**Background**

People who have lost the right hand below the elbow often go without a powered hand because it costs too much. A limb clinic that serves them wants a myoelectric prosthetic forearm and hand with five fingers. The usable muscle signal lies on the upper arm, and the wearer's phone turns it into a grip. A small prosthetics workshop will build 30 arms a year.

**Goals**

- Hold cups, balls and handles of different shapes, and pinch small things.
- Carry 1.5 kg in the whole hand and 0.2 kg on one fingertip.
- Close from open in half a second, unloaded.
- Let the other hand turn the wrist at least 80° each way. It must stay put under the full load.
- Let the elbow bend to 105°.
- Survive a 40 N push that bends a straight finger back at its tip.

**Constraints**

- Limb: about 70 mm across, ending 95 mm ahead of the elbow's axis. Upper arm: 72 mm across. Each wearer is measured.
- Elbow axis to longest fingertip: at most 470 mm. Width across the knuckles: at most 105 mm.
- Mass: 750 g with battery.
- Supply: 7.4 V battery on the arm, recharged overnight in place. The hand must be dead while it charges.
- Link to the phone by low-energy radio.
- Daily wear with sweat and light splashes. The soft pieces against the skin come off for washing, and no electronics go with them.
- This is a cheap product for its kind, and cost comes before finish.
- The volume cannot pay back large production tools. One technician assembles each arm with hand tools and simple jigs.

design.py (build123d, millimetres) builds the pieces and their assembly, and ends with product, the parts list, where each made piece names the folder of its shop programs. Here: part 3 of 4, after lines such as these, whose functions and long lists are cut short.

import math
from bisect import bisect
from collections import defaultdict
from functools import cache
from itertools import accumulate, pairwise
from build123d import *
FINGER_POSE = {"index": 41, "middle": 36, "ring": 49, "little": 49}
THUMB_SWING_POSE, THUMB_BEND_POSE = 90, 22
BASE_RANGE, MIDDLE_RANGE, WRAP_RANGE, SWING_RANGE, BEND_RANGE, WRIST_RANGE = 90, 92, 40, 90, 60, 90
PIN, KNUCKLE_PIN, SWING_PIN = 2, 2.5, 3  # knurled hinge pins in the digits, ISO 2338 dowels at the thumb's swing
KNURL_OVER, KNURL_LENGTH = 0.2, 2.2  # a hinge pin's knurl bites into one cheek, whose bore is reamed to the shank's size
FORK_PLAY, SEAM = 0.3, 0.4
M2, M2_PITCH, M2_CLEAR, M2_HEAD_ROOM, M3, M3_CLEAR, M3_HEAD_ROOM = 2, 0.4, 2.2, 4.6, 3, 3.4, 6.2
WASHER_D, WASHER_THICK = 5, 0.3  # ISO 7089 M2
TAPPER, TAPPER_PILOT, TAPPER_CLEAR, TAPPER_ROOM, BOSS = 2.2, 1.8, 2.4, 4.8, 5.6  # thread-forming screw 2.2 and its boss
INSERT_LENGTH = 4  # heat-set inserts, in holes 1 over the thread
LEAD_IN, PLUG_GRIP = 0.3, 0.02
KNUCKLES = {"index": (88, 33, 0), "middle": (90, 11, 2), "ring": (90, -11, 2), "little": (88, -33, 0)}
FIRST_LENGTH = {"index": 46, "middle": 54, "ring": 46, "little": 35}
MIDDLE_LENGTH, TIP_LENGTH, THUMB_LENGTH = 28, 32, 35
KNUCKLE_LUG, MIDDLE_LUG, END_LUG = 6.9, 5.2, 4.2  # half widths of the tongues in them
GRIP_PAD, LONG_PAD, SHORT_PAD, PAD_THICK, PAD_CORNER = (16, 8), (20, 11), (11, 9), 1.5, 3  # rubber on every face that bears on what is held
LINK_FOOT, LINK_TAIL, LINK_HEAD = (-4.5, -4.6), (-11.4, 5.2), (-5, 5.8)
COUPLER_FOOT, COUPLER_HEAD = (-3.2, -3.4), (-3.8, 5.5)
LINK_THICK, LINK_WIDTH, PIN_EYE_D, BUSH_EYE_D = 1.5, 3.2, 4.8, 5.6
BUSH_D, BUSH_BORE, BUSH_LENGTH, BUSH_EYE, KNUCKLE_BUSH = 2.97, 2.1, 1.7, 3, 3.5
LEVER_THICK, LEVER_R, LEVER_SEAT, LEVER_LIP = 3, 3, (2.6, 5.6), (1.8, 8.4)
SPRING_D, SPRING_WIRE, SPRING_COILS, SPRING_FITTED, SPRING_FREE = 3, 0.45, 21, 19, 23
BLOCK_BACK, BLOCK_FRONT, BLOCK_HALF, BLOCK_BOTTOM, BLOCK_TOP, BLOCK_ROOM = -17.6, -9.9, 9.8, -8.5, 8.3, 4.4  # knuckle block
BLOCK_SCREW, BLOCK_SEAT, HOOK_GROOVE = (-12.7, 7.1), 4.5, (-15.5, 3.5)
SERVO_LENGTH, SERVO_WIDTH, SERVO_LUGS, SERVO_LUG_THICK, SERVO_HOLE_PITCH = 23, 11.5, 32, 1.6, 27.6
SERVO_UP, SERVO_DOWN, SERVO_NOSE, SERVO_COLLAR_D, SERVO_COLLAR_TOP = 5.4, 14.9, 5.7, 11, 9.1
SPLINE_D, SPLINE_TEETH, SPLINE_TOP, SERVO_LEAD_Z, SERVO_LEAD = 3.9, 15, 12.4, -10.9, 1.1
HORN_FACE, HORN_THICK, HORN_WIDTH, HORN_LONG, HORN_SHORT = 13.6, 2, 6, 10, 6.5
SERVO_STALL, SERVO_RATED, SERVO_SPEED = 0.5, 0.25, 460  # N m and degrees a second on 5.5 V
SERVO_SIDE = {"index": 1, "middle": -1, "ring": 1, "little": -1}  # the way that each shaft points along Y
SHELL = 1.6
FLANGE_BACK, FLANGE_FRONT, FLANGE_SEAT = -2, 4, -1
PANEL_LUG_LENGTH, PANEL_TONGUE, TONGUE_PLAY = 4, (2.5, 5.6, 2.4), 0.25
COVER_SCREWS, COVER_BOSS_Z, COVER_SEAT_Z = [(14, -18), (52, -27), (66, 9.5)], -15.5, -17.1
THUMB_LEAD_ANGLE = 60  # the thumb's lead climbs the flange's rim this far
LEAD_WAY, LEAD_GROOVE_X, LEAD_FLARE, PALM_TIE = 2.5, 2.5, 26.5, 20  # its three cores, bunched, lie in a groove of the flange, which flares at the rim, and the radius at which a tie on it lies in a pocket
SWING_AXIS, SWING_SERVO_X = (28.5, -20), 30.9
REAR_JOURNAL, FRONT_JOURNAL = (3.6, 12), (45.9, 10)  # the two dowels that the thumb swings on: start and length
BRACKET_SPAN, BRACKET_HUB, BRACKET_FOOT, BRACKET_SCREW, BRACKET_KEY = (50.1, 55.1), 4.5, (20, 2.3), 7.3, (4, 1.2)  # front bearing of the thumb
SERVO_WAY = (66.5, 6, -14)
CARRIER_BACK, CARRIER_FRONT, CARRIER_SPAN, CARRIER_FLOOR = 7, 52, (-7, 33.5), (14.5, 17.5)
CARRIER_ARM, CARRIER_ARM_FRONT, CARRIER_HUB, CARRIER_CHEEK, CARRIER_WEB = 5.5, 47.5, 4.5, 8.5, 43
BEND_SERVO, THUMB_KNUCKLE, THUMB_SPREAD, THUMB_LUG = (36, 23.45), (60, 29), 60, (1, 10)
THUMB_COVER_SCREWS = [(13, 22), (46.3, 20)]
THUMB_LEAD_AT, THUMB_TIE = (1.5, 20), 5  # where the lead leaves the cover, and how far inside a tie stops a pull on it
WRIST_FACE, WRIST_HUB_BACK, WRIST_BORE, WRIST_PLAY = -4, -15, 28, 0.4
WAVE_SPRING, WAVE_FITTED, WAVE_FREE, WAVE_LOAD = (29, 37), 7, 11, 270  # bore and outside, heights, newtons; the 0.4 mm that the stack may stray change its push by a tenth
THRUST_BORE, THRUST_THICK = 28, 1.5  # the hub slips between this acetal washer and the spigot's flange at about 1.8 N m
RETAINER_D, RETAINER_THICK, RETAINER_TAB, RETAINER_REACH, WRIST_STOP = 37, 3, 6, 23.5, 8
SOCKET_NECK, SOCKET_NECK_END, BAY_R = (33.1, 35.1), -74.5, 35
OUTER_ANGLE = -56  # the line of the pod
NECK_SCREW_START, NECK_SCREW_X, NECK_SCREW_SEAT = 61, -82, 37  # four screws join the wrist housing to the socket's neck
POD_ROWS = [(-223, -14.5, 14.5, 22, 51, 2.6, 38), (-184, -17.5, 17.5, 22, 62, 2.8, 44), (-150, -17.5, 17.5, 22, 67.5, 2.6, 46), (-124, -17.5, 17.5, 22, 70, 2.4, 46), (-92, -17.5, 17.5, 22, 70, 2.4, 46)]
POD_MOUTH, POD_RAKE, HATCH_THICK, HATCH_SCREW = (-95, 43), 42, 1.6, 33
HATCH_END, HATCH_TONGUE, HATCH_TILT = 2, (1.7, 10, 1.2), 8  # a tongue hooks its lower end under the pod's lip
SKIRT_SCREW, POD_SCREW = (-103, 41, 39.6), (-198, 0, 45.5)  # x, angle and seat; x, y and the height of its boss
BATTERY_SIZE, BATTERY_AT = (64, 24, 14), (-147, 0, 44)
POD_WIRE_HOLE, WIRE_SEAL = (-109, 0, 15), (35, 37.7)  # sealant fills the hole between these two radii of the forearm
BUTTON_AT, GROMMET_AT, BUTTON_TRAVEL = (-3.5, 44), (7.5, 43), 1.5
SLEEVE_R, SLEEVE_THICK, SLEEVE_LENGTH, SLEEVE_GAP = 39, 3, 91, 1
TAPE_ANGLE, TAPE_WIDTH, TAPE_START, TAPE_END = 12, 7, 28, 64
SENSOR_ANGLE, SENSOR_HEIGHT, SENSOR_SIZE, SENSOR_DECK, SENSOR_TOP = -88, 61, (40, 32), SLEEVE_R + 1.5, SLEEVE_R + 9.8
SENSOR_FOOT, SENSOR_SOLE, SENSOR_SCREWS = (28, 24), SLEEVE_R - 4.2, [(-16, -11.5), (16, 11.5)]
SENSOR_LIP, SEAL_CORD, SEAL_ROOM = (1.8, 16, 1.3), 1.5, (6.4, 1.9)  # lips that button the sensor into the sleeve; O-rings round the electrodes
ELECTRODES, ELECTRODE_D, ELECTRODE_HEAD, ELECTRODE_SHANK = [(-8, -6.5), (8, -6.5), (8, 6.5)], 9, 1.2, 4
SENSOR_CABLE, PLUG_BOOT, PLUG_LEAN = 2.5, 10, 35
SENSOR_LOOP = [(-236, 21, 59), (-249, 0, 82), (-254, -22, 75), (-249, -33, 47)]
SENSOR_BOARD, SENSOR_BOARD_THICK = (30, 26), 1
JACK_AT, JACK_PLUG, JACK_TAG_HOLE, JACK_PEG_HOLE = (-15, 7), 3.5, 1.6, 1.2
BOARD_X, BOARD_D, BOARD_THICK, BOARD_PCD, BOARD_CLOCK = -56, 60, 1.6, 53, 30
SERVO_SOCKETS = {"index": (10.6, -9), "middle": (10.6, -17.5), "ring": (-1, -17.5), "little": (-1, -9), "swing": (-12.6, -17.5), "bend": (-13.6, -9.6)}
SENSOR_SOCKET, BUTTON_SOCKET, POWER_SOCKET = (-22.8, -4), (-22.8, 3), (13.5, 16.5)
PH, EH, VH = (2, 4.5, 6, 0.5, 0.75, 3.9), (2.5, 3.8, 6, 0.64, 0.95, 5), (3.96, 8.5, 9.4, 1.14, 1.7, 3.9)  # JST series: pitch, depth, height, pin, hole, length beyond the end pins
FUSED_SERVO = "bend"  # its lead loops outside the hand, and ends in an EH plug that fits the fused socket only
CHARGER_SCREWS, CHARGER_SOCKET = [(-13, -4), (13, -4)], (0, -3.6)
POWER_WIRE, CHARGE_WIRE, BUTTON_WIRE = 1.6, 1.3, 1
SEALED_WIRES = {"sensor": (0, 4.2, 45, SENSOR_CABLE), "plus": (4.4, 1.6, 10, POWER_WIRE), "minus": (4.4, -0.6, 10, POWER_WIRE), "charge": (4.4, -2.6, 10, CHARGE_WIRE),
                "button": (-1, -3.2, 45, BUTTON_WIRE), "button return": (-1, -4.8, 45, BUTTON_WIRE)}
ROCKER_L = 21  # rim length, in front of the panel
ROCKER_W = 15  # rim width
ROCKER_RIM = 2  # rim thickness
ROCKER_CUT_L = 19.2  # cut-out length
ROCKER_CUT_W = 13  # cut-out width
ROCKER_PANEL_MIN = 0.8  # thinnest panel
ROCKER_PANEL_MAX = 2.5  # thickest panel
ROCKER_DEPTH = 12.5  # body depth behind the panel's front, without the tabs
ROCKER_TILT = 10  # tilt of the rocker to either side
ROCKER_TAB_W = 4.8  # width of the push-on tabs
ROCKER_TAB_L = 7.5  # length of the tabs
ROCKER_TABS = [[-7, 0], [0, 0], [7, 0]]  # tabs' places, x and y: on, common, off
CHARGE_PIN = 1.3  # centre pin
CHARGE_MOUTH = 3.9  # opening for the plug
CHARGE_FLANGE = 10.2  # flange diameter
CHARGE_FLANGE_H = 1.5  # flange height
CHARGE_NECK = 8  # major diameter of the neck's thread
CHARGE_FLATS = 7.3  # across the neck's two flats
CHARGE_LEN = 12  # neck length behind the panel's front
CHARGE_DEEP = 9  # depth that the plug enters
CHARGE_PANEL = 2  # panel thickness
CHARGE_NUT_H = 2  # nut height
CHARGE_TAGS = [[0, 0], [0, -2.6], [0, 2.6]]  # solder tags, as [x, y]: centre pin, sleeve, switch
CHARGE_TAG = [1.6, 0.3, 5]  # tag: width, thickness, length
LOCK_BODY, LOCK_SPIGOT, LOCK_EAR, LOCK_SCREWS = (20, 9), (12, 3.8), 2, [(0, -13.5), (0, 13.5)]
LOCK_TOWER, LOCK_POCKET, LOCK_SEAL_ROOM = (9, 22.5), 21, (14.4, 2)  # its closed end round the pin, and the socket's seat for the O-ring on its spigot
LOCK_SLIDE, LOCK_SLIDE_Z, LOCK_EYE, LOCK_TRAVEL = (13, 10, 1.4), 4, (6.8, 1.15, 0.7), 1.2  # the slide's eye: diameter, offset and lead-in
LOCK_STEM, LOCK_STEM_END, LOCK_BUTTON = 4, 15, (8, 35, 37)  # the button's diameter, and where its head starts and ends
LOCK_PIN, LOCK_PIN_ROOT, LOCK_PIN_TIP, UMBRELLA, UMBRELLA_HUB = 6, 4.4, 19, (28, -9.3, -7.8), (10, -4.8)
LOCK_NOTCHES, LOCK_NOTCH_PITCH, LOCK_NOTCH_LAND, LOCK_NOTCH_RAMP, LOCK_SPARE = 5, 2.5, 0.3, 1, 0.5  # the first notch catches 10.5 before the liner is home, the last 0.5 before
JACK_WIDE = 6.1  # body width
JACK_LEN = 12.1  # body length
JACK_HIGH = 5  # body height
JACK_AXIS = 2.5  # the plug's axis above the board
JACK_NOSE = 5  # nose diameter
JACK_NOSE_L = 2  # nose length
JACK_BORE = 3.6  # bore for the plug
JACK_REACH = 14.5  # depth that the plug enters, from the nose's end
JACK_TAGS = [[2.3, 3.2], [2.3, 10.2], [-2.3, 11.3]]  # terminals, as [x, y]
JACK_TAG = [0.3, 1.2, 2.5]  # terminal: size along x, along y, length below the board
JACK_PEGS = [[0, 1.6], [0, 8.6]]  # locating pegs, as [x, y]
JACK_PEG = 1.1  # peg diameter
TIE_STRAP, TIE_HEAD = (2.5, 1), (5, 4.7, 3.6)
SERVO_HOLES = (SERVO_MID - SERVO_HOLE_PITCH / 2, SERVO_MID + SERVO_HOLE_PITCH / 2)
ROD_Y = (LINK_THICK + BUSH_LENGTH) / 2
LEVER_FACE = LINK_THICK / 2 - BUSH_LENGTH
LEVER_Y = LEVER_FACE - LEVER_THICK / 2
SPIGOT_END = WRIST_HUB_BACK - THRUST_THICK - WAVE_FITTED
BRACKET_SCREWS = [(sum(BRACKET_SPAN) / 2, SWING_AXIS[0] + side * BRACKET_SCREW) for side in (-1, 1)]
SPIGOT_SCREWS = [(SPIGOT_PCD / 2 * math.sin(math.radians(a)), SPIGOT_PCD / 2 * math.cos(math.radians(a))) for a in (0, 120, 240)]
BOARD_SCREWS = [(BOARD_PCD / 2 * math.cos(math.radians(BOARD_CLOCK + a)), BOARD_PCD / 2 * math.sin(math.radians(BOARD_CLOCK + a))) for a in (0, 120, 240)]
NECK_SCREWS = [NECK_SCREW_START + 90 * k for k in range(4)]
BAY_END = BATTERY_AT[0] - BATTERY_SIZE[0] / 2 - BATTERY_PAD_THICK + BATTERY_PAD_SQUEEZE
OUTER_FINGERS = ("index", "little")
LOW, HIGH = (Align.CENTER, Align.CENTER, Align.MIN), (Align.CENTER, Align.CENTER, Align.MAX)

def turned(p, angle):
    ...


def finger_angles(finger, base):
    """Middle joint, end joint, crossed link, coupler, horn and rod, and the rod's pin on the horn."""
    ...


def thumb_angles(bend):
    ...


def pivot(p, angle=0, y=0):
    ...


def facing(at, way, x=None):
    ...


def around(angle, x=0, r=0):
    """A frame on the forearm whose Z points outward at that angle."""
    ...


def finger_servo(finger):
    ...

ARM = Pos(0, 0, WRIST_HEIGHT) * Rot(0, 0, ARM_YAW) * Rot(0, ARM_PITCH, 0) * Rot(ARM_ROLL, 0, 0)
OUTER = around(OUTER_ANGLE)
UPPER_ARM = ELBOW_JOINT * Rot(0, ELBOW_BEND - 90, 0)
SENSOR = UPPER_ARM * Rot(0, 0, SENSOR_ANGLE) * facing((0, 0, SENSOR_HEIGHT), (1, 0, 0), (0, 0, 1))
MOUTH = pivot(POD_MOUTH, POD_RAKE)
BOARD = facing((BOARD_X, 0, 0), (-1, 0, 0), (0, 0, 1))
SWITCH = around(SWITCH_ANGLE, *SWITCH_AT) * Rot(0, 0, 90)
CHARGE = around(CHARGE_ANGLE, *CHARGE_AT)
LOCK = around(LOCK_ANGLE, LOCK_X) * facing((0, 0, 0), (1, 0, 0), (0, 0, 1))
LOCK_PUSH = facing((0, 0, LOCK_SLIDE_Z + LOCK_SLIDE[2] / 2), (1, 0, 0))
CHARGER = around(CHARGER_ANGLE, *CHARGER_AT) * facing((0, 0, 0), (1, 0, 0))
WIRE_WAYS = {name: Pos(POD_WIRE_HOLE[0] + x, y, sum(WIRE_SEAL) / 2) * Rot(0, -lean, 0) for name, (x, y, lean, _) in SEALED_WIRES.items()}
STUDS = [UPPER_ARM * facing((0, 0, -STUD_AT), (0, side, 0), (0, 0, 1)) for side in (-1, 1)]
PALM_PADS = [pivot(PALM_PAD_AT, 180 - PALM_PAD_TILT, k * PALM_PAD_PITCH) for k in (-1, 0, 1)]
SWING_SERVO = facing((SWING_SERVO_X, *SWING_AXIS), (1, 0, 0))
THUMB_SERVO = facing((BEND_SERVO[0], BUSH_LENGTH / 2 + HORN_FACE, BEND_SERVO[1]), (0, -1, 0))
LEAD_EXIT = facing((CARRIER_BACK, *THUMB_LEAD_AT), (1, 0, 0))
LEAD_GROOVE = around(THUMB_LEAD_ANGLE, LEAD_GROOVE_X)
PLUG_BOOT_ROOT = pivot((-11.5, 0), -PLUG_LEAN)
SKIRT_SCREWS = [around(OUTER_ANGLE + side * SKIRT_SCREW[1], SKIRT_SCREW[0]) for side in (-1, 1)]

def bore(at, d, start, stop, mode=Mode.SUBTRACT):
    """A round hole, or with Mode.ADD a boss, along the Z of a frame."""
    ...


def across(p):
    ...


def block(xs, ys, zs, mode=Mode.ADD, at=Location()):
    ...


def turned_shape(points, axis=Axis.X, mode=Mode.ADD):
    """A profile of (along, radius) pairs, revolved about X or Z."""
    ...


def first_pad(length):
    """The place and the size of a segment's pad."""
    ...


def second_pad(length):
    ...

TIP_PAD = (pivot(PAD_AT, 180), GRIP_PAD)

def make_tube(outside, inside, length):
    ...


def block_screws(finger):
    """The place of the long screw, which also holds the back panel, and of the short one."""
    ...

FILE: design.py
@cache
def make_insert(d):
    with BuildPart() as insert:
        bore(Location(), d + 1, -INSERT_LENGTH, 0, Mode.ADD)
        bore(Location(), d, -INSERT_LENGTH, 0)
    return insert.part


@cache
def make_pin(d, length):  # ISO 2338
    with BuildPart() as pin:
        Cylinder(d / 2, length, align=LOW)
        chamfer(pin.edges().filter_by(GeomType.CIRCLE), d / 10)
    return pin.part


@cache
def make_hinge_pin(d, length):  # its plain shank goes in first, so that the knurl passes no running bore
    r, crest, edge = d / 2, (d + KNURL_OVER) / 2, d / 10
    with BuildPart() as pin:
        turned_shape([(0, 0), (0, r - edge), (edge, r), (length - KNURL_LENGTH, r), (length - KNURL_LENGTH + 2 * edge, crest), (length - edge, crest), (length, crest - edge), (length, 0)], Axis.Z)
    return pin.part


@cache
def make_seal(inside):
    with BuildPart() as seal:
        Torus((inside + SEAL_CORD) / 2, SEAL_CORD / 2)
    return seal.part


def make_wrist_spring():
    return make_tube(WAVE_SPRING[1], WAVE_SPRING[0], WAVE_FITTED)


def lock_slide_outline(play=0.0, travel=0.0, mode=Mode.ADD):
    """The lock's slide and its stem, or with play and travel their room."""
    length, width, thick = LOCK_SLIDE
    block((-length / 2 - travel - play, length / 2 + play), (-width / 2 - play, width / 2 + play), (LOCK_SLIDE_Z - play, LOCK_SLIDE_Z + thick + play), mode)
    bore(LOCK_PUSH, LOCK_STEM + 1 + 2 * play, length / 2 - 1 - travel - play, LOCK_STEM_END, mode)


def make_lock_body():  # closed toward the boards; the seal on the slide's stem is inside the unit
    with BuildPart() as lock:
        bore(Location(), LOCK_BODY[0], 0, LOCK_BODY[1], Mode.ADD)
        bore(Location(), LOCK_TOWER[0], 0, LOCK_TOWER[1], Mode.ADD)
        bore(Location(), LOCK_SPIGOT[0], -LOCK_SPIGOT[1], 0, Mode.ADD)
        chamfer(lock.edges().group_by(Axis.Z)[0], 2 * LEAD_IN)
        with BuildSketch():
            SlotCenterToCenter(math.dist(*LOCK_SCREWS), BOSS, rotation=90)
            with Locations(*LOCK_SCREWS):
                Circle(TAPPER_CLEAR / 2, mode=Mode.SUBTRACT)
        extrude(amount=LOCK_EAR)
        bore(Location(), LOCK_PIN + 0.2, -LOCK_SPIGOT[1], LOCK_POCKET)
        with Locations((0, 0, -LOCK_SPIGOT[1])):  # funnel for the pin
            Cone(LOCK_SPIGOT[0] / 2 - 1, LOCK_PIN / 2, 2, align=LOW, mode=Mode.SUBTRACT)
        lock_slide_outline(0.05, LOCK_TRAVEL, Mode.SUBTRACT)
    return lock.part


def make_lock_slide():  # the lock's own spring holds it in a notch of the pin
    eye, offset, lead = LOCK_EYE
    with BuildPart() as slide:
        lock_slide_outline()
        bore(Pos(offset, 0), eye, 0, LOCK_BODY[1])
        with Locations((offset, 0, LOCK_SLIDE_Z)):
            Cone(eye / 2 + lead, eye / 2, lead, align=LOW, mode=Mode.SUBTRACT)
        bore(LOCK_PUSH, M3, LOCK_STEM_END - 5, LOCK_STEM_END)
    return slide.part


def make_lock_button():
    d, under, top = LOCK_BUTTON
    with BuildPart() as button:
        turned_shape([(LOCK_STEM_END - 4, 0), (LOCK_STEM_END - 4, M3 / 2), (LOCK_STEM_END, M3 / 2), (LOCK_STEM_END, LOCK_STEM / 2), (under, LOCK_STEM / 2), (under, d / 2), (top - 0.5, d / 2), (top, d / 2 - 0.5), (top, 0)], Axis.Z)
    return button.part


@cache
def make_lock_pin():  # each notch has a ramp that pushes the slide aside, and a square shoulder that holds
    (rim, back, front), (hub, hub_top), r, root = UMBRELLA, UMBRELLA_HUB, LOCK_PIN / 2, LOCK_PIN_ROOT / 2
    shoulders, notch = [LOCK_SLIDE_Z + LOCK_SLIDE[2] + LOCK_SPARE + k * LOCK_NOTCH_PITCH for k in range(LOCK_NOTCHES)], LOCK_NOTCH_PITCH - LOCK_NOTCH_LAND
    notches = [p for z in shoulders for p in ((z - notch, r), (z - notch + LOCK_NOTCH_RAMP, root), (z, root), (z, r))]
    with BuildPart() as pin:
        turned_shape([(back, 0), (back, rim / 2), (front, rim / 2), (front, hub / 2), (hub_top, hub / 2), (hub_top, r), *notches, (shoulders[-1] + 0.8, r), (LOCK_PIN_TIP, root - 0.7), (LOCK_PIN_TIP, 0)], Axis.Z)
    return pin.part


def make_charge_body():
    with BuildPart() as body:
        Cylinder(CHARGE_NECK / 2, CHARGE_LEN, align=HIGH)
        Box(CHARGE_NECK, CHARGE_FLATS, 2 * CHARGE_LEN, mode=Mode.INTERSECT)  # two flats keep it from turning
        Cylinder(CHARGE_FLANGE / 2, CHARGE_FLANGE_H, align=LOW)
        chamfer(body.edges().group_by(Axis.Z)[-1], 0.5)
        with Locations((0, 0, CHARGE_FLANGE_H)):
            Cylinder(CHARGE_MOUTH / 2, CHARGE_DEEP, align=HIGH, mode=Mode.SUBTRACT)
    return body.part


def make_charge_metal():
    wide, thick, long = CHARGE_TAG
    with BuildPart() as metal:
        with Locations((0, 0, CHARGE_FLANGE_H - CHARGE_DEEP)):
            Cylinder(CHARGE_PIN / 2, CHARGE_DEEP - 1, align=LOW)
        fillet(metal.edges().group_by(Axis.Z)[-1], 0.3 * CHARGE_PIN)
        for x, y in CHARGE_TAGS:
            with Locations((x, y, -CHARGE_LEN - long / 2)):
                Box(wide, thick, long)
            with Locations(Location((x, y, -CHARGE_LEN - 0.65 * long), (90, 0, 0))):
                Cylinder(0.28 * wide, 2, mode=Mode.SUBTRACT)  # wire eye
    return metal.part


def make_battery():
    length, width, height = BATTERY_SIZE
    with BuildPart() as battery:
        Box(length, width, height, align=LOW)
        fillet(battery.edges().filter_by(Axis.X), 2)
        block((length / 2 - 5, length / 2), (-4, 4), (1.5, 5.5), Mode.SUBTRACT)
    return battery.part


def make_battery_plug():
    with BuildPart() as plug:
        block((-5, 3), (-4 - PLUG_GRIP, 4 + PLUG_GRIP), (-2, 2))
        block((1, 3), (-5, 5), (-2, 2))
    return plug.part


@cache
def make_board_socket(pins, series):
    pitch, depth, height, pin, _, ends = series
    length = (pins - 1) * pitch + ends
    with BuildPart() as socket:
        Box(length, depth, height, align=LOW)
        block((0.6 - length / 2, length / 2 - 0.6), (0.5 - depth / 2, depth / 2 - 0.5), (1.5, height), Mode.SUBTRACT)
        block((-0.8, 0.8), (0, depth), (1.5, height), Mode.SUBTRACT)  # keyway
        with GridLocations(pitch, 0, pins, 1):
            Box(pin, pin, BOARD_THICK + 1.6, align=HIGH)
    return socket.part


@cache
def make_lead_plug(pins, series):
    pitch, depth, height, _, _, ends = series
    length = (pins - 1) * pitch + ends
    with BuildPart() as plug:
        block((0.6 - length / 2, length / 2 - 0.6), (0.5 - depth / 2 - PLUG_GRIP, depth / 2 - 0.5 + PLUG_GRIP), (1.5, height + 2))
        block((-0.7, 0.7), (0, depth / 2), (1.5, height + 2))
        block((-length / 2, length / 2), (0.5 - depth / 2, depth / 2 - 0.5), (height + 1, height + 2))
    return plug.part


def make_jack_body():
    with BuildPart() as body:
        with Locations((0, JACK_LEN / 2, JACK_HIGH / 2)):
            Box(JACK_WIDE, JACK_LEN, JACK_HIGH)
        chamfer(body.edges().filter_by(Axis.Y).group_by(Axis.Z)[-1], 0.06 * JACK_HIGH)
        with Locations(Location((0, 0, JACK_AXIS), (90, 0, 0))):
            Cylinder(JACK_NOSE / 2, JACK_NOSE_L, align=(Align.CENTER, Align.CENTER, Align.MIN))
        with Locations(Location((0, -JACK_NOSE_L, JACK_AXIS), (90, 0, 0))):
            Cylinder(JACK_BORE / 2, JACK_REACH, align=(Align.CENTER, Align.CENTER, Align.MAX), mode=Mode.SUBTRACT)
        with Locations(*[(x, y, 0) for x, y in JACK_PEGS]):
            Cylinder(JACK_PEG / 2, 1, align=(Align.CENTER, Align.CENTER, Align.MAX))
    return body.part


def make_jack_tags():
    along_x, along_y, long = JACK_TAG
    with BuildPart() as tags:
        with Locations(*[(x, y, 0) for x, y in JACK_TAGS]):
            Box(along_x, along_y, long, align=(Align.CENTER, Align.CENTER, Align.MAX))
    return tags.part


def make_sensor_plug():
    """An angled 3.5 mm plug to IEC 60603-11; its pin points along +X."""
    with BuildPart() as plug:
        turned_shape([(14, 0), (14, 1), (13, JACK_PLUG / 2), (0, JACK_PLUG / 2), (0, 2.7), (-3.4, 2.7), (-3.4, 4.3), (-14, 4.3), (-16, 3), (-16, 0)])
        with Locations(PLUG_BOOT_ROOT):
            Cone(3, 2, PLUG_BOOT, align=LOW)
    return plug.part


def make_button_body():
    with BuildPart() as button:
        bore(Location(), 9.5, -11.5, -1.5, Mode.ADD)
        bore(Location(), 7, -1.5, 3.5, Mode.ADD)
        bore(Location(), 4.1, -3, 3.5)
        with Locations((-2.5, 0, -11.5), (2.5, 0, -11.5)):
            Box(1.5, 0.6, 4, align=HIGH)
    return button.part


def make_button_plunger():
    with BuildPart() as plunger:
        bore(Location(), 4, -3 + BUTTON_TRAVEL, 7, Mode.ADD)
        fillet(plunger.edges().sort_by(Axis.Z)[-1], 0.8)
    return plunger.part


def make_rocker_housing():
    with BuildPart() as housing:
        with Locations((0, 0, ROCKER_RIM / 2)):
            Box(ROCKER_L, ROCKER_W, ROCKER_RIM)
        fillet(housing.edges().filter_by(Axis.Z), 1)
        chamfer(housing.faces().sort_by(Axis.Z)[-1].edges(), 0.5)
        with Locations((0, 0, -ROCKER_DEPTH / 2)):
            Box(ROCKER_CUT_L - 0.3, ROCKER_CUT_W - 0.3, ROCKER_DEPTH)
        with BuildSketch(Plane.XZ):  # snap wedges at both ends; their slopes take every panel thickness
            end = ROCKER_CUT_L / 2 - 0.2
            Polygon((end, -ROCKER_PANEL_MIN), (end + 0.75, -ROCKER_PANEL_MAX - 0.4), (end, -ROCKER_DEPTH * 0.65), align=None)
            mirror(about=Plane.YZ)
        extrude(amount=ROCKER_CUT_W * 0.22, both=True)
        with Locations((0, 0, -2.5 - ROCKER_L / 10)):  # well for the rocker
            Box(ROCKER_CUT_L - 2.3, ROCKER_CUT_W - 1.7, ROCKER_L, align=(Align.CENTER, Align.CENTER, Align.MIN), mode=Mode.SUBTRACT)
        with Locations(Location((0, 0, ROCKER_RIM / 2), (90, 0, 0))):
            Cylinder(0.65, ROCKER_CUT_W - 0.8, mode=Mode.SUBTRACT)  # the rocker's pivots snap in here
        with Locations(*[(x, y, -ROCKER_DEPTH - ROCKER_TAB_L / 2) for x, y in ROCKER_TABS]):
            Box(0.8, ROCKER_TAB_W, ROCKER_TAB_L)
        with Locations(*[Location((x, y, -ROCKER_DEPTH - ROCKER_TAB_L * 0.6), (0, 90, 0)) for x, y in ROCKER_TABS]):
            Cylinder(ROCKER_TAB_W / 7, 2, mode=Mode.SUBTRACT)
    return housing.part


def make_rocker_rocker():
    r, slope = ROCKER_CUT_L / 2 - 1.3, math.tan(math.radians(ROCKER_TILT))
    top = ROCKER_RIM / 2 + 0.3  # height of the V's bottom above the pivot
    with BuildPart() as level:
        with BuildSketch(Plane.XZ):
            Circle(r)
            Polygon((0, top), (r, top + r * slope), (r, -2), (-r, -2), (-r, top + r * slope), align=None, mode=Mode.INTERSECT)
        extrude(amount=ROCKER_CUT_W / 2 - 1, both=True)
        with Locations(Location((0, 0, 0), (90, 0, 0))):
            Cylinder(0.6, ROCKER_CUT_W - 0.9)
        with BuildSketch(Plane(Location((0.55 * r, 0, top + 0.55 * r * slope), (0, -ROCKER_TILT, 0)))):
            Rectangle(r * 0.4, 0.6)  # I: on
        extrude(amount=-0.2, mode=Mode.SUBTRACT)
        with BuildSketch(Plane(Location((-0.55 * r, 0, top + 0.55 * r * slope), (0, ROCKER_TILT, 0)))):
            Circle(r * 0.2)  # O: off
            Circle(r * 0.2 - 0.5, mode=Mode.SUBTRACT)
        extrude(amount=-0.2, mode=Mode.SUBTRACT)
    with BuildPart() as rocker:
        with Locations(Location((0, 0, ROCKER_RIM / 2), (0, -ROCKER_TILT, 0))):
            add(level.part)
    return rocker.part


@cache
def make_cable_tie():
    (width, thick), r = TIE_STRAP, SENSOR_CABLE / 2
    with BuildPart() as tie:
        with Locations((-r - thick / 2, 0, -r - TIE_HEAD[2] / 2)):
            Box(*TIE_HEAD)
            fillet(tie.edges().filter_by(Axis.Z), TIE_HEAD[0] / 5)
            Box(2 * thick, width + 0.6, TIE_HEAD[2], mode=Mode.SUBTRACT)  # the slot for the tail
            Box(thick, width, TIE_HEAD[2])  # the tail, cut flush
        with BuildSketch(Plane.XZ):
            for size, mode in ((r + thick, Mode.ADD), (r, Mode.SUBTRACT)):
                Circle(size, mode=mode)
                Rectangle(size, size, align=(Align.MAX, Align.MAX), mode=mode)
        extrude(amount=width / 2, both=True)
    return tie.part


def make_wire_seal():  # sealant round the wires keeps what leaks into the pod out of the boards' bay
    with BuildPart() as seal:
        bore(Pos(*POD_WIRE_HOLE[:2]), POD_WIRE_HOLE[2] - 2 * PLUG_GRIP, *WIRE_SEAL, Mode.ADD)
        for name, at in WIRE_WAYS.items():
            bore(at, SEALED_WIRES[name][3], -5, 5)
    return seal.part


def make_grommet():
    with BuildPart() as grommet:
        with Locations((0, 0, 0.75), (0, 0, -2.25)):
            Cylinder(4, 1.5)
        fillet(grommet.edges(), 0.6)
        bore(Location(), 5, -1.5, 0, Mode.ADD)
        bore(Location(), SENSOR_CABLE, -3, 1.5)
    return grommet.part


# Where each copy sits, what it moves with and how it goes in; frames are given in the arm's frame

PLACES, BODIES = defaultdict(list), {"forearm": []}
JOINS, JOINTS, LOOPS, STOPS, SPRINGS, DRIVES, CABLES, ORDER = [], [], [], [], [], [], [], []
X, Y, Z, BACK, DOWN = (1, 0, 0), (0, 1, 0), (0, 0, 1), (-1, 0, 0), (0, 0, -1)
HERE = Location()


def spot(frame, p=(0, 0, 0)):
    return [round(v, 4) for v in (ARM * frame * Pos(*p)).position]


def way(frame, v):
    return [round(c, 6) for c in (ARM * frame * Pos(*v)).position - (ARM * frame).position]


def copy(piece, body, frame):
    PLACES[piece].append(ARM * frame)
    name = f"{piece}-{len(PLACES[piece])}"
    BODIES.setdefault(body, []).append(name)
    return name


def group(name):
    ORDER.append({"group": name, "steps": []})
    return ORDER[-1]["steps"]


def bring(steps, names, frame=HERE, *moves):
    """A step of the order; the moves lead from the piece's place outward."""
    step = {"put": names}
    if len(moves) == 1:
        step.update({"from": way(frame, tuple(Vector(moves[0]).normalized())), "travel": round(Vector(moves[0]).length, 1)})
    elif moves:
        step["path"] = [way(frame, move) for move in moves]
    steps.append(step)


def fit(steps, piece, body, frame, *moves, join=None):
    name = copy(piece, body, frame)
    bring(steps, [name], frame, *moves)
    if join:
        JOINS.append([name, *join])
    return name


def screw(steps, piece, body, *frames):
    """Screws go in along their own axes; the machine screws that move with a link, and those of the wrist, with thread locker."""
    return [fit(steps, piece, body, frame, (0, 0, 32 if piece.endswith(("x19", "x25", "x30")) else 12)) for frame in frames]


def pin(steps, length, body, frame, p, tight_in, d=PIN):
    return fit(steps, f"Pin {d}x{length}", body, frame * across(p) * Pos(0, 0, -length / 2), (0, 0, 22), join=(tight_in, "press"))


def pad(steps, body, frame, seat, glued_to):
    at, size = seat
    fit(steps, {GRIP_PAD: "Grip pad", LONG_PAD: "Long pad", SHORT_PAD: "Short pad"}[size], body, frame * at, (0, 0, 10), join=(glued_to, "glue"))


def insert(steps, d, body, frame, into):
    fit(steps, f"Insert M{d}", body, frame, (0, 0, 20), join=(into, "press"))


def tie(steps, body, frame):
    """A tie round a cable that runs along the frame's Y; a pull on the cable ends there."""
    steps.append({"put": [copy("Cable tie", body, frame)], "in_place": "tied"})


def hinge(name, on, moves, frame, axis=Y, **more):
    JOINTS.append({"name": name, "type": "hinge", "on": on, "moves": moves, "at": spot(frame), "axis": way(frame, axis), **more})


def loop(first, second, frame):
    LOOPS.append({"between": [first, second], "at": spot(frame), "axis": way(frame, Y)})


def span(low, pose, high):
    return [round(low - pose, 1), round(high - pose, 1)]


def servo(steps, body, crank, frame, pointing, horn, *moves):
    """A servo, centred and with its horn on; pointing is the way of the horn."""
    turning = Location(Plane(frame.position, pointing, Plane(frame).z_dir))
    names = [copy("Servo case", body, frame), copy("Servo output", crank, turning), copy(horn, crank, turning)]
    bring(steps, names, frame, *moves)
    return names


def lug_screws(steps, body, frame, from_horn_side, holes=SERVO_HOLES):
    seat = Pos(0, 0, SERVO_LUG_THICK) if from_horn_side else Rot(180, 0, 0)
    screw(steps, "Tapping screw 2.2x6.5", body, *(frame * Pos(x, 0) * seat for x in holes))


def drive(joint, names, travel, horn):
    """horn gives the servo's angle at the joint's; the torques are those where the linkage gains least."""
    least, mean = min(horn(angle + 1) - horn(angle) for angle in range(travel)), (horn(travel) - horn(0)) / travel
    DRIVES.append({"joint": joint, "by": names[:2], "rated": round(SERVO_RATED * least, 3), "peak": round(SERVO_STALL * least, 3), "speed": round(SERVO_SPEED / mean, -1)})


def outer_segments(steps, digit, piece, coupler_piece, length, root, bend, angles):
    """The tip, its coupler and the segment that carries them; root is the frame of the joint behind them."""
    second = root * pivot((0, 0), bend)
    tip = second * pivot((length, 0), angles["end"])
    coupler = root * pivot(COUPLER_FOOT, angles["coupler"]) * pivot(turned(COUPLER_FOOT, 180))
    tip_name = fit(steps, "Fingertip", f"{digit} tip", tip)
    pad(steps, f"{digit} tip", tip, TIP_PAD, tip_name)
    fit(steps, coupler_piece, f"{digit} coupler", coupler, (-15, 0, 0))
    pin(steps, 8, f"{digit} tip", tip, COUPLER_HEAD, tip_name)
    name = fit(steps, piece, f"{digit} second", second, (0, 0, 25))
    pin(steps, 14, f"{digit} second", second, (length, 0), name)
    pad(steps, f"{digit} second", second, second_pad(length), name)
    hinge(f"{digit} end", f"{digit} second", f"{digit} tip", tip)
    loop(f"{digit} coupler", f"{digit} tip", tip * pivot(COUPLER_HEAD))
    return second, name


def build_finger(finger, size):
    base, length, angles = FINGER_POSE[finger], FIRST_LENGTH[finger], finger_angles(finger, FINGER_POSE[finger])
    knuckle = Pos(KNUCKLES[finger])
    first = knuckle * pivot((0, 0), base)
    joint = first * pivot((length, 0))
    link = knuckle * pivot(LINK_FOOT, angles["link"]) * pivot(turned(LINK_FOOT, 180))
    rod = knuckle * pivot(angles["crank"], angles["rod"], ROD_Y)
    steps = group(f"{finger} linkage")
    link_name = fit(steps, f"{size} crossed link", f"{finger} link", link)
    fit(steps, "Rod " + ("long" if finger in OUTER_FINGERS else "short"), f"{finger} rod", rod, (0, 10, 0))
    fit(steps, "Link rivet", f"{finger} link", link * across(LINK_TAIL) * Pos(0, 0, LINK_THICK / 2), (0, 0, 10), join=(link_name, "stake"))
    lever = fit(steps, "Wrap lever", f"{finger} lever", knuckle * Pos(0, LEVER_Y), (0, -10, 0))
    foot = knuckle * across(LINK_FOOT) * Pos(0, 0, LEVER_FACE)
    fit(steps, "Link bush", f"{finger} lever", foot, (0, 0, 10))
    screw(steps, "Screw M2x4", f"{finger} lever", foot * Pos(0, 0, BUSH_LENGTH))
    second, second_name = outer_segments(group(f"{finger} segments"), finger, "Middle segment", "Finger coupler", MIDDLE_LENGTH, joint, angles["middle"], angles)
    steps = group(f"{finger} knuckle")
    block_name = fit(steps, "Knuckle block", "hand", knuckle)
    seat = knuckle * facing((LEVER_SEAT[0] - SPRING_FITTED, LEVER_Y, LEVER_SEAT[1]), X)
    spring = fit(steps, "Wrap spring", "hand", seat, (0, 0, 25))
    bring(steps, [f"@{finger} linkage"], knuckle, (16, 0, 0), (0, 0, 25))
    fit(steps, "Knuckle bush", "hand", knuckle * facing((0, KNUCKLE_LUG, 0), (0, -1, 0)), (0, 0, -18), join=(block_name, "press"))
    steps = group(f"{finger} finger")
    bring(steps, [f"@{finger} knuckle"])
    bring(steps, [f"@{finger} segments"], link, (15, 0, 0))
    pin(steps, 10, f"{finger} second", second, LINK_HEAD, second_name)
    first_name = fit(steps, f"{size} first segment", f"{finger} first", first, (0, 0, 30))
    pin(steps, 20, f"{finger} first", knuckle, (0, 0), first_name, KNUCKLE_PIN)
    pin(steps, 16, f"{finger} first", joint, (0, 0), first_name)
    pin(steps, 16, f"{finger} first", joint, COUPLER_FOOT, first_name)
    pad(steps, f"{finger} first", first, first_pad(length), first_name)
    hinge(f"{finger} base", "hand", f"{finger} first", knuckle, range=span(0, base, BASE_RANGE), after={f"{finger} wrap": 0, "thumb swing": -THUMB_SWING_POSE})
    hinge(f"{finger} middle", f"{finger} first", f"{finger} second", joint)
    hinge(f"{finger} coupler", f"{finger} first", f"{finger} coupler", joint * pivot(COUPLER_FOOT))
    hinge(f"{finger} wrap", "hand", f"{finger} lever", knuckle * Pos(0, LEVER_Y), (0, -1, 0), range=[0, WRAP_RANGE])
    hinge(f"{finger} link", f"{finger} lever", f"{finger} link", knuckle * pivot(LINK_FOOT))
    hinge(f"{finger} servo", "hand", f"{finger} crank", finger_servo(finger) * Pos(0, 0, SERVO_COLLAR_TOP), (0, 0, SERVO_SIDE[finger]))
    hinge(f"{finger} rod", f"{finger} crank", f"{finger} rod", rod)
    loop(f"{finger} link", f"{finger} second", second * pivot(LINK_HEAD))
    loop(f"{finger} rod", f"{finger} link", link * pivot(LINK_TAIL, y=ROD_Y))
    STOPS.extend({"joint": f"{finger} wrap", "at": at, "between": [lever, block_name]} for at in (0, WRAP_RANGE))
    SPRINGS.append({"copy": spring, "from": ["hand", spot(seat)], "to": [f"{finger} lever", spot(seat, (0, 0, SPRING_FITTED))]})
    return rod * across((0, 0))


OPEN_FINGERS = {f"{finger} {joint}": value for finger, pose in FINGER_POSE.items() for joint, value in (("base", -pose), ("wrap", 0))}
CARRIER = Pos(0, *SWING_AXIS) * Rot(-90 - THUMB_SWING_POSE, 0, 0)


def build_thumb():
    angles = thumb_angles(THUMB_BEND_POSE)
    joint = CARRIER * pivot(THUMB_KNUCKLE, -THUMB_SPREAD)
    rod = CARRIER * pivot(angles["crank"], angles["rod"])
    steps = group("thumb segments")
    second, second_name = outer_segments(steps, "thumb", "Thumb segment", "Thumb coupler", THUMB_LENGTH, joint, THUMB_BEND_POSE, angles)
    fit(steps, "Thumb rod", "thumb rod", rod, (-15, 0, 0))
    pin(steps, 10, "thumb second", second, THUMB_LUG, second_name)
    steps = group("thumb")
    carrier = fit(steps, "Thumb carrier", "carrier", CARRIER)
    x, z = turned((1, 0), angles["horn"])
    names = servo(steps, "carrier", "thumb crank", CARRIER * THUMB_SERVO, Plane(CARRIER).x_dir * x + Plane(CARRIER).z_dir * z, "Servo short horn", (0, 25, 0))
    lug_screws(steps, "carrier", CARRIER * THUMB_SERVO, False)
    bring(steps, ["@thumb segments"], CARRIER, (0, 0, 30))
    pin(steps, 16, "carrier", joint, (0, 0), carrier)
    pin(steps, 16, "carrier", joint, COUPLER_FOOT, carrier)
    eye = rod * facing((0, BUSH_LENGTH / 2, 0), (0, -1, 0))
    fit(steps, "Link bush", "thumb crank", eye, (0, 0, 15))
    screw(steps, "Screw M2x4", "thumb crank", eye * Pos(0, 0, BUSH_LENGTH))
    tie(steps, "carrier", CARRIER * LEAD_EXIT * facing((0, 0, THUMB_TIE), (0, -1, 0), BACK))
    fit(steps, "Thumb cover", "carrier", CARRIER, (0, 0, 30))
    screw(steps, "Tapping screw 2.2x9.5", "carrier", *(CARRIER * facing((*at, CARRIER_FLOOR[0]), DOWN) for at in THUMB_COVER_SCREWS))
    hinge("thumb swing", "hand", "carrier", CARRIER * Pos(SWING_SERVO_X + SERVO_COLLAR_TOP, 0), BACK, range=span(0, THUMB_SWING_POSE, SWING_RANGE))
    hinge("thumb bend", "carrier", "thumb second", joint, range=span(0, THUMB_BEND_POSE, BEND_RANGE), after=OPEN_FINGERS)
    hinge("thumb coupler", "carrier", "thumb coupler", joint * pivot(COUPLER_FOOT))
    hinge("thumb servo", "carrier", "thumb crank", CARRIER * THUMB_SERVO * Pos(0, 0, SERVO_COLLAR_TOP), DOWN)
    hinge("thumb rod", "thumb crank", "thumb rod", rod)
    loop("thumb rod", "thumb second", second * pivot(THUMB_LUG))
    drive("thumb bend", names, BEND_RANGE, lambda bend: thumb_angles(bend)["horn"])

def build_hand():
    eyes = {finger: build_finger(finger, size) for finger, size in zip(KNUCKLES, ("Standard", "Long", "Standard", "Short"))}
    build_thumb()
    for finger in KNUCKLES:
        steps = group(f"{finger} panel")
        panel = fit(steps, f"{finger.title()} panel", "hand", HERE)
        insert(steps, M2, "hand", block_screws(finger)[0] * facing((0, 0, BLOCK_TOP - BLOCK_BOTTOM + BLOCK_SEAT), DOWN), panel)
    steps = group("thumb bracket")
    bracket = fit(steps, "Thumb bracket", "hand", HERE)
    fit(steps, "Pin 3x10", "hand", facing((FRONT_JOURNAL[0], *SWING_AXIS), X), (0, 0, 15), join=(bracket, "press"))
    steps = group("palm cover")
    cover = fit(steps, "Palm cover", "hand", HERE)
    for at in PALM_PADS:
        pad(steps, "hand", HERE, (at, LONG_PAD), cover)
    steps = group("hand")
    frame = fit(steps, "Palm frame", "hand", HERE)
    for at in SPIGOT_SCREWS:
        insert(steps, M3, "hand", facing((FLANGE_SEAT, *at), BACK), frame)
    for at in BRACKET_SCREWS:
        insert(steps, M2, "hand", facing((*at, SERVO_WAY[2]), DOWN), frame)
    names = servo(steps, "hand", "carrier", SWING_SERVO, Plane(CARRIER).z_dir, "Servo horn", (0, 0, 26.1), (0, -25, 0))
    lug_screws(steps, "hand", SWING_SERVO, True, SERVO_HOLES[:1])
    drive("thumb swing", names, SWING_RANGE, lambda swing: swing)
    for finger in KNUCKLES:
        x, z = turned((1, 0), finger_angles(finger, FINGER_POSE[finger])["horn"])
        names = servo(steps, "hand", f"{finger} crank", finger_servo(finger), (x, 0, z), "Servo horn", (0, -30 * SERVO_SIDE[finger], 0))
        lug_screws(steps, "hand", finger_servo(finger), finger in OUTER_FINGERS)
        drive(f"{finger} base", names, BASE_RANGE, lambda base: finger_angles(finger, base)["horn"])
    for finger in ("middle", "ring", *OUTER_FINGERS):
        bring(steps, [f"@{finger} finger"], HERE, (0, 0, 40))
        screw(steps, "Tapping screw 2.9x19", "hand", block_screws(finger)[1] * Rot(180, 0, 0))
        outward = eyes[finger] * Rot(0 if KNUCKLES[finger][1] > 0 else 180, 0, 0)
        fit(steps, "Link bush", f"{finger} crank", (outward if finger in OUTER_FINGERS else outward * Rot(180, 0, 0)) * Pos(0, 0, -BUSH_LENGTH / 2), (0, 0, 4))
        if finger in OUTER_FINGERS:
            screw(steps, "Screw M2x4", f"{finger} crank", outward * Pos(0, 0, BUSH_LENGTH / 2))
        else:
            screw(steps, "Screw M2x6", f"{finger} crank", outward * Pos(0, 0, BUSH_LENGTH / 2 + HORN_THICK))
            fit(steps, "Nut M2", f"{finger} crank", outward * Rot(180, 0, 0) * Pos(0, 0, BUSH_LENGTH / 2), (0, 0, 4))
    tie(steps, "hand", LEAD_GROOVE * facing((0, 0, PALM_TIE), BACK, (0, -1, 0)))  # the thumb's lead is laid before the panels go on
    for finger in KNUCKLES:
        bring(steps, [f"@{finger} panel"], HERE, (PANEL_TONGUE[0] + FORK_PLAY, 0, 0), (0, 0, 40))
        seat = block_screws(finger)[0] * Rot(180, 0, 0)
        fit(steps, "Washer M2", "hand", seat, (0, 0, 12))
        screw(steps, "Screw M2x25", "hand", seat * Pos(0, 0, WASHER_THICK))
    bring(steps, ["@thumb"], CARRIER, (0, 0, 22), (-70, 0, 0))
    fit(steps, "Pin 3x12", "hand", facing((REAR_JOURNAL[0], *SWING_AXIS), X), (0, 0, -20), join=(frame, "press"))
    screw(steps, "Screw M2x5", "carrier", CARRIER * facing((CARRIER_ARM_FRONT, 0, HORN_LONG), X))
    bring(steps, ["@thumb bracket"], HERE, (BRACKET_SPAN[0] - FRONT_JOURNAL[0] + FORK_PLAY, 0, 0), (0, 0, -3), (0, 40, 0))
    screw(steps, "Screw M2x6", "hand", *(facing((*at, SERVO_WAY[2] - BRACKET_FOOT[1]), DOWN) for at in BRACKET_SCREWS))
    bring(steps, ["@palm cover"], HERE, (0, 0, -6), (0, -100, 0))
    screw(steps, "Tapping screw 2.2x6.5", "hand", *(facing((*at, COVER_SEAT_Z), DOWN) for at in COVER_SCREWS))


BOARD_TOP = BOARD * Pos(0, 0, BOARD_THICK)
PLUGS = [*(("thumb" if name == FUSED_SERVO else "3-pin", at) for name, at in SERVO_SOCKETS.items()), ("4-pin", SENSOR_SOCKET), ("2-pin", BUTTON_SOCKET), ("power", POWER_SOCKET)]


def build_wrist():
    steps = group("control board")
    board = fit(steps, "Control board", "forearm", BOARD)
    sockets = [fit(steps, f"Board socket {kind}", "forearm", BOARD_TOP * Pos(*at), (0, 0, 10), join=(board, "solder")) for kind, at in PLUGS]
    steps = group("hand and wrist")
    housing = fit(steps, "Wrist housing", "forearm", HERE)
    fit(steps, "Wrist spigot", "hand", facing((SPIGOT_END, 0, 0), X), (0, 0, 25))
    bring(steps, ["@hand"], HERE, (20, 0, 0))
    washer = fit(steps, "Thrust washer", "hand", facing((WRIST_HUB_BACK - THRUST_THICK, 0, 0), X), (0, 0, -80))
    fit(steps, "Wrist spring", "hand", facing((SPIGOT_END, 0, 0), X), (0, 0, -80))
    retainer = fit(steps, "Wrist retainer", "hand", facing((SPIGOT_END - RETAINER_THICK, 0, 0), X), (0, 0, -80))
    screw(steps, "Screw M3x30", "hand", *(facing((SPIGOT_END - RETAINER_THICK, *at), BACK) for at in SPIGOT_SCREWS))
    bring(steps, ["@control board"], BOARD, (0, 0, 45))
    screw(steps, "Tapping screw 2.2x6.5", "forearm", *(BOARD_TOP * Pos(*at) for at in BOARD_SCREWS))
    for socket, (kind, at) in zip(sockets, PLUGS):
        fit(steps, f"Lead plug {kind}", "forearm", BOARD_TOP * Pos(*at), (0, 0, 40), join=(socket, "press"))
    hinge("wrist", "forearm", "hand", Pos((WRIST_FACE + WRIST_HUB_BACK) / 2, 0), X, range=[-WRIST_RANGE, WRIST_RANGE], holds_by=[washer, housing])
    STOPS.extend({"joint": "wrist", "at": at, "between": [retainer, housing]} for at in (-WRIST_RANGE, WRIST_RANGE))


SENSOR_BOARD_TOP = SENSOR * Pos(0, 0, SENSOR_DECK + SENSOR_BOARD_THICK)
SENSOR_PLUG = SENSOR_BOARD_TOP * Pos(JACK_AT[0] - JACK_NOSE_L, JACK_AT[1], JACK_AXIS)
BUTTON, GROMMET = (OUTER * facing((POD_ROWS[0][0], *at), BACK) for at in (BUTTON_AT, GROMMET_AT))
CHARGER_PLUG = CHARGER * Pos(*CHARGER_SOCKET, BOARD_THICK)
BATTERY_PLUG = OUTER * Pos(BATTERY_AT) * Pos(BATTERY_SIZE[0] / 2, 0, 3.5)


def build_armband():
    steps = group("sensor")
    base = fit(steps, "Sensor base", "forearm", SENSOR)
    for at in ELECTRODES:
        fit(steps, "Electrode seal", "forearm", SENSOR * Pos(*at, SENSOR_SOLE + SEAL_ROOM[1] - SEAL_CORD / 2), (0, 0, -10))
        fit(steps, "Electrode", "forearm", SENSOR * Pos(*at, SENSOR_SOLE), (0, 0, -10))
    board = fit(steps, "Sensor board", "forearm", SENSOR * Pos(0, 0, SENSOR_DECK), (0, 0, 10))
    jack, tags = (copy(piece, "forearm", SENSOR_BOARD_TOP * Pos(*JACK_AT) * Rot(0, 0, -90)) for piece in ("Sensor jack", "Sensor jack tags"))
    bring(steps, [jack, tags], SENSOR, (0, 0, 10))
    JOINS.append([tags, board, "solder"])
    screw(steps, "Screw M2x4", "forearm", *(SENSOR_BOARD_TOP * Pos(*at) for at in ELECTRODES))
    fit(steps, "Sensor cap", "forearm", SENSOR, (0, 0, 15))
    screw(steps, "Stainless tapping screw 2.2x6.5", "forearm", *(SENSOR * facing((*at, SENSOR_DECK - 1.2), DOWN) for at in SENSOR_SCREWS))
    steps = group("armband")
    sleeve = fit(steps, "Elbow sleeve", "forearm", UPPER_ARM)
    fit(steps, "Seam tape", "forearm", UPPER_ARM * Rot(0, 0, TAPE_ANGLE) * facing((SLEEVE_R, 0, (TAPE_START + TAPE_END) / 2), X, Z), (0, 0, 10), join=(sleeve, "sew"))
    bring(steps, ["@sensor"], SENSOR, (0, 0, 20))
    JOINS.append([base, sleeve, "snap"])
    band = fit(steps, "Armband", "forearm", UPPER_ARM, (0, 0, 45), join=(sleeve, "sew"))  # one tack, opposite the sensor, leaves it free to tighten
    fit(steps, "Band flap", "forearm", UPPER_ARM, (0, 0, 30), join=(band, "sew"))
    fit(steps, "Sensor plug", "forearm", SENSOR_PLUG, (-18, 0, 0), join=(jack, "press"))
    return sleeve


def build_forearm(sleeve):
    steps = group("liner")
    lock_pin = fit(steps, "Lock pin", "forearm", LOCK)
    fit(steps, "Liner", "forearm", HERE, (-20, 0, 0), join=(lock_pin, "overmould"))
    steps = group("pod")
    pod = fit(steps, "Pod", "forearm", OUTER)
    bring(steps, [copy("Grip button", "forearm", BUTTON), copy("Grip button plunger", "plunger", BUTTON)], OUTER, (9, 0, 0), (0, 0, -25))
    fit(steps, "Grip button nut", "forearm", BUTTON, (0, 0, 10))
    fit(steps, "Grommet", "forearm", GROMMET, (0, 0, 8), join=(pod, "snap"))
    tie(steps, "forearm", GROMMET * facing((0, 0, -3 - TIE_HEAD[1] / 2), Y, X))
    insert(steps, M2, "forearm", OUTER * MOUTH * Pos(-HATCH_SCREW, 0, -HATCH_THICK), pod)
    fit(steps, "Battery pad", "forearm", OUTER * facing((BAY_END, 0, BATTERY_AT[2] + BATTERY_SIZE[2] / 2), X), (0, 0, 85), join=(pod, "glue"))
    JOINTS.append({"name": "grip button", "type": "slide", "on": "forearm", "moves": "plunger", "at": spot(BUTTON), "axis": way(BUTTON, DOWN), "range": [0, BUTTON_TRAVEL]})
    steps = group("charge board")
    board = fit(steps, "Charge board", "forearm", CHARGER)
    header = fit(steps, "Board socket charge", "forearm", CHARGER_PLUG, (0, 0, 10), join=(board, "solder"))  # of another series than the sensor's: a swap could short the battery
    socket = fit(ORDER, "Socket", "forearm", HERE)
    for angle in NECK_SCREWS:
        insert(ORDER, M3, "forearm", around(angle, NECK_SCREW_X, SOCKET_NECK[1] - 0.1), socket)
    fit(ORDER, "Pin lock seal", "forearm", LOCK * Pos(0, 0, SEAL_CORD / 2 - LOCK_SEAL_ROOM[1]), (0, 0, 50))
    lock = [copy("Pin lock", "forearm", LOCK), copy("Pin lock slide", "lock slide", LOCK)]
    bring(ORDER, lock, LOCK, (0, 0, 50))
    screw(ORDER, "Tapping screw 2.2x6.5", "forearm", *(LOCK * Pos(*at, LOCK_EAR) for at in LOCK_SCREWS))
    button = fit(ORDER, "Pin lock button", "lock slide", LOCK * LOCK_PUSH, (0, 0, 35))
    JOINTS.append({"name": "pin lock", "type": "slide", "on": "forearm", "moves": "lock slide", "at": spot(LOCK * LOCK_PUSH), "axis": way(LOCK, BACK), "range": [0, LOCK_TRAVEL]})
    bring(ORDER, ["@charge board"], CHARGER, (0, 0, 50))
    screw(ORDER, "Tapping screw 2.2x6.5", "forearm", *(CHARGER * Pos(*at, BOARD_THICK) for at in CHARGER_SCREWS))
    bring(ORDER, [copy("Charging socket", "forearm", CHARGE), copy("Charging socket contacts", "forearm", CHARGE)], CHARGE, (0, 0, 22))
    fit(ORDER, "Charging socket nut", "forearm", CHARGE * Pos(0, 0, -CHARGE_PANEL - CHARGE_NUT_H), (0, 0, -15.5), (45, 0, 0))
    switch = [copy("Main switch", "forearm", SWITCH), copy("Main switch rocker", "rocker", SWITCH)]
    bring(ORDER, switch, SWITCH, (0, 0, 25))
    JOINS.append([switch[0], socket, "snap"])
    hinge("main switch", "forearm", "rocker", SWITCH * Pos(0, 0, ROCKER_RIM / 2), range=[0, 2 * ROCKER_TILT], holds_by=switch)
    bring(ORDER, ["@pod"], OUTER, (0, 0, 40))
    screw(ORDER, "Tapping screw 2.2x6.5", "forearm", OUTER * Pos(POD_SCREW) * Pos(0, 0, SHELL), *(at * Pos(0, 0, SKIRT_SCREW[2]) for at in SKIRT_SCREWS))
    ORDER.append({"put": [seal := copy("Wire seal", "forearm", OUTER)], "in_place": "poured"})
    JOINS.append([seal, socket, "glue"])
    fit(ORDER, "Lead plug charge", "forearm", CHARGER_PLUG, (0, 0, 40), join=(header, "press"))
    bring(ORDER, ["@hand and wrist"], HERE, (30, 0, 0))
    screw(ORDER, "Screw M3x8", "forearm", *(around(angle, NECK_SCREW_X, NECK_SCREW_SEAT) for angle in NECK_SCREWS))
    battery = fit(ORDER, "Battery", "forearm", OUTER * Pos(BATTERY_AT), (82, 0, 0), (0, 0, 30))
    fit(ORDER, "Battery plug", "forearm", BATTERY_PLUG, (12, 0, 0), (0, 0, 20), join=(battery, "press"))
    hatch = OUTER * MOUTH
    fit(ORDER, "Pod hatch", "forearm", hatch, (-HATCH_TONGUE[0] - FORK_PLAY, 0, 0.3), (0, 0, 15))
    ORDER[-1]["turn"] = {"at": spot(hatch, (HATCH_END, 0, 0)), "axis": way(hatch, Y), "angle": HATCH_TILT}
    screw(ORDER, "Screw M2x5", "forearm", OUTER * MOUTH * Pos(-HATCH_SCREW, 0))
    bring(ORDER, ["@liner"], HERE, (-140, 0, 0))
    ORDER[-1]["aside"] = {name: way(LOCK, (-LOCK_TRAVEL, 0, 0)) for name in (lock[1], button)}
    bring(ORDER, ["@armband"], UPPER_ARM, (0, 0, 60))
    for stud in STUDS:  # the tabs are sewn to the sleeve beforehand, and only their free ends go on here
        JOINS.append([fit(ORDER, "Sleeve tab", "forearm", stud, (0, 0, 10), join=(socket, "snap")), sleeve, "sew"])


def cable(d, finish, leaves, arrives, *runs, cores=1):
    """Each run is a body, a frame and points in it; the cable leaves and arrives those ways, in its first and last frame."""
    stops = [(body, Vector(spot(frame, p))) for body, frame, *points in runs for p in points]
    ways = [((b - a).normalized() + (c - b).normalized()).normalized() for (_, a), (_, b), (_, c) in zip(stops, stops[1:], stops[2:])]
    ways = [way(runs[0][1], leaves), *([round(c, 4) for c in v] for v in ways), way(runs[-1][1], arrives)]
    CABLES.append({"d": d, "cores": cores, "finish": finish, "through": [[body, list(p), v] for (body, p), v in zip(stops, ways)]})


def service_loop(start, end, r, xs):
    """A turn round the inside of the socket's neck, long enough to draw the wrist 60 mm off and reach the plugs."""
    count = round(abs(end - start) / 30)
    return ("forearm", HERE, *(tuple(around(start + (end - start) * k / count, xs[0] + (xs[1] - xs[0]) * k / count, r).position) for k in range(count + 1)))


def lay_cables():
    outlet, plugged, hole = (SERVO_NOSE, 0, SERVO_LEAD_Z), PH[2] + 2, POD_WIRE_HOLE[0]
    sealed = lambda name: ("forearm", OUTER * WIRE_WAYS[name], (0, 0, 3), (0, 0, 0), (0, 0, -3))
    starts = {
        "index": [("hand", finger_servo("index"), outlet), ("hand", HERE, (35.8, 5.7, -3.5), (32.2, 2.2, -3), (20, 2.8, -2))],
        "little": [("hand", finger_servo("little"), outlet), ("hand", HERE, (35.8, -2.5, -3.5), (32.2, 1, -3), (20, 0.2, -2))],
        "middle": [("hand", finger_servo("middle"), outlet), ("hand", HERE, (68.2, 41.2, -4.2), (66.6, 43.4, -9), (64.6, 42, -14.2), (63, 37, -16.8), (59, 18, -17), (54.5, 5, -16.6), (50, 3, -12), (44, 3, -7), (20, 3, -5))],
        "ring": [("hand", finger_servo("ring"), outlet), ("hand", HERE, (68.4, -38.3, -4), (66.4, -42.4, -8.5), (64.6, -42, -14.2), (63, -37, -16.8), (60, -16, -17), (54, -2, -16.8), (49.6, 0.2, -12.4), (44, 0.2, -7), (20, 0.2, -5))],
        "swing": [("hand", SWING_SERVO, outlet), ("hand", HERE, (20, 37.8, -16.3), (20, 34, -12.6), (20, 27, -12.2), (20, 9, -12.2), (19.6, 3.6, -10.5), (16, 1.6, -7.3))],
        "bend": [("carrier", CARRIER * THUMB_SERVO, outlet), ("carrier", CARRIER, (45.4, 25.3, 27.2), (41.7, 24.3, 31), (30, 18, 31.7), (24, 4.5, 30), (19.5, 1.5, 22)),
                 ("carrier", CARRIER * LEAD_EXIT, (0, 0, 8), (0, 0, THUMB_TIE), (0, 0, 0)), ("carrier", CARRIER, (2, -3, 19.5)),
                 ("hand", HERE, (1, 43, -27), (2, 45, -13), (2, 39, 1), (2, 34.8, 10), (LEAD_GROOVE_X, 29, 14.6)), ("hand", LEAD_GROOVE, (0, 0, 25), (0, 0, PALM_TIE), (0, 0, 14), (0, 0, 7))],
    }
    for k, (name, (x, y)) in enumerate(SERVO_SOCKETS.items()):  # the six leads lie in a ring through the wrist, with slack for its turn
        dy, dz = turned((2.4, 0), {"index": -90, "middle": 30, "ring": 150, "little": -150, "swing": 90, "bend": THUMB_LEAD_ANGLE - 90}[name])
        slack = turned((3.5 * dy, 3.5 * dz), 60)
        cable(SERVO_LEAD, "orange plastic" if name == "bend" else "brown plastic", X, DOWN, *starts[name],
              ("hand", HERE, *([] if name == "bend" else [(6, dy * 0.6 + 0.8, dz)]), (-3, dy, dz), (SPIGOT_END - 2, dy, dz)),
              ("forearm", HERE, (-38, *slack), (BOARD_X + 3, dy, dz), (BOARD_X - 12, dy, dz)),
              ("forearm", BOARD_TOP, ((x + dz) / 2, (y + dy) / 2, 17 + k), (x, y, plugged)), cores=3)
    cable(SENSOR_CABLE, "black rubber", Z, DOWN,
          ("forearm", SENSOR_PLUG * PLUG_BOOT_ROOT, (0, 0, PLUG_BOOT)),
          ("forearm", HERE, *SENSOR_LOOP),
          ("forearm", GROMMET, (0, -1.2, 13), (0, 0, 5), (0, 0, 1), (0, 0, -4), (0, 0, -8)),
          ("forearm", OUTER, (-198, 9, 41), (-175, 10, 40), (-140, 9, 40.5), (hole - 10, 4.6, 40.9)), sealed("sensor"), ("forearm", OUTER, (hole + 8, 5, 28.5)),
          service_loop(OUTER_ANGLE + 35, 160, 26, (-91, -84)), ("forearm", BOARD_TOP, (*SENSOR_SOCKET, 17), (*SENSOR_SOCKET, plugged)), cores=3)
    for side, name, colour in ((-1, "button return", "black plastic"), (1, "button", "yellow plastic")):
        cable(BUTTON_WIRE, colour, DOWN, DOWN, ("forearm", BUTTON, (2.5 * side, 0, -15.5)),
              ("forearm", OUTER, (-198, -8 + side, 41.5), (-175, -10 + side, 40), (-135, -9 + side, 39.6), (hole - 9, -4.4 + side, 40)), sealed(name), ("forearm", OUTER, (hole + 5, -2 + side, 26)),
              service_loop(OUTER_ANGLE + 35, 140, 22.5 + 0.6 * side, (-92, -83)), ("forearm", BOARD_TOP, *((BUTTON_SOCKET[0] + side, BUTTON_SOCKET[1], z) for z in (16, plugged))))
    inlet = lambda side: ("forearm", BOARD_TOP, *((POWER_SOCKET[0] + side * VH[0] / 2, POWER_SOCKET[1], VH[2] + z) for z in (9, 2)))
    battery = lambda name, y: [("forearm", BATTERY_PLUG, (3, y, 0)), ("forearm", OUTER, (hole + 3.2, SEALED_WIRES[name][1], 43)), sealed(name), ("forearm", OUTER, (hole + 8, SEALED_WIRES[name][1], 27))]
    charger = lambda pin, rise: ("forearm", CHARGER_PLUG, *(((pin - 2.5) * EH[0], 0, z) for z in (plugged + rise, plugged)))
    on, common, off = (("forearm", SWITCH, *((x, y, -ROCKER_DEPTH - 0.6 * ROCKER_TAB_L) for y in (-ROCKER_TAB_W / 2, -6))) for x, _ in ROCKER_TABS)
    centre, sleeve, _ = (("forearm", CHARGE, *((x, y, -CHARGE_LEN - 0.65 * CHARGE_TAG[2]) for x in (CHARGE_TAG[0] / 2, 4))) for _, y in CHARGE_TAGS)
    onto = lambda run: (*run[:2], *reversed(run[2:]))
    cable(POWER_WIRE, "black plastic", X, DOWN, *battery("minus", -1.8), service_loop(OUTER_ANGLE - 30, -280, 20, (-92, -84)), inlet(1))
    cable(POWER_WIRE, "red plastic", X, Y, *battery("plus", 1.8), service_loop(OUTER_ANGLE + 40, 105, 12, (-99, -94)), onto(common))
    cable(POWER_WIRE, "red plastic", (0, -1, 0), DOWN, on, service_loop(160, 375, 15, (-89, -83)), inlet(-1))
    cable(CHARGE_WIRE, "red plastic", X, DOWN, centre, service_loop(165, 75, 19, (-92, -92)), charger(1, 5))
    cable(CHARGE_WIRE, "black plastic", X, DOWN, sleeve, service_loop(160, 80, 17, (-93.5, -93.5)), charger(2, 4))
    cable(CHARGE_WIRE, "black plastic", X, DOWN, *battery("charge", -3), service_loop(OUTER_ANGLE + 20, 35, 17, (-96, -93.5)), charger(3, 4))
    cable(CHARGE_WIRE, "red plastic", (0, -1, 0), DOWN, off, service_loop(150, 95, 9, (-92, -93)), charger(4, 4))


def printed(folder, finish):
    return {"folder": folder, "material": "PA12", "finish": finish}


def cut_steel(folder, material="stainless steel 420"):
    return {"folder": folder, "material": material, "finish": "blackened steel"}


def bought(name, finish, material, grams, **more):
    return {"bought": name, "finish": finish, "material": material, "grams": grams, **more}


def stainless(name):
    return {"bought": name, "finish": "stainless steel", "material": "stainless steel 316"}
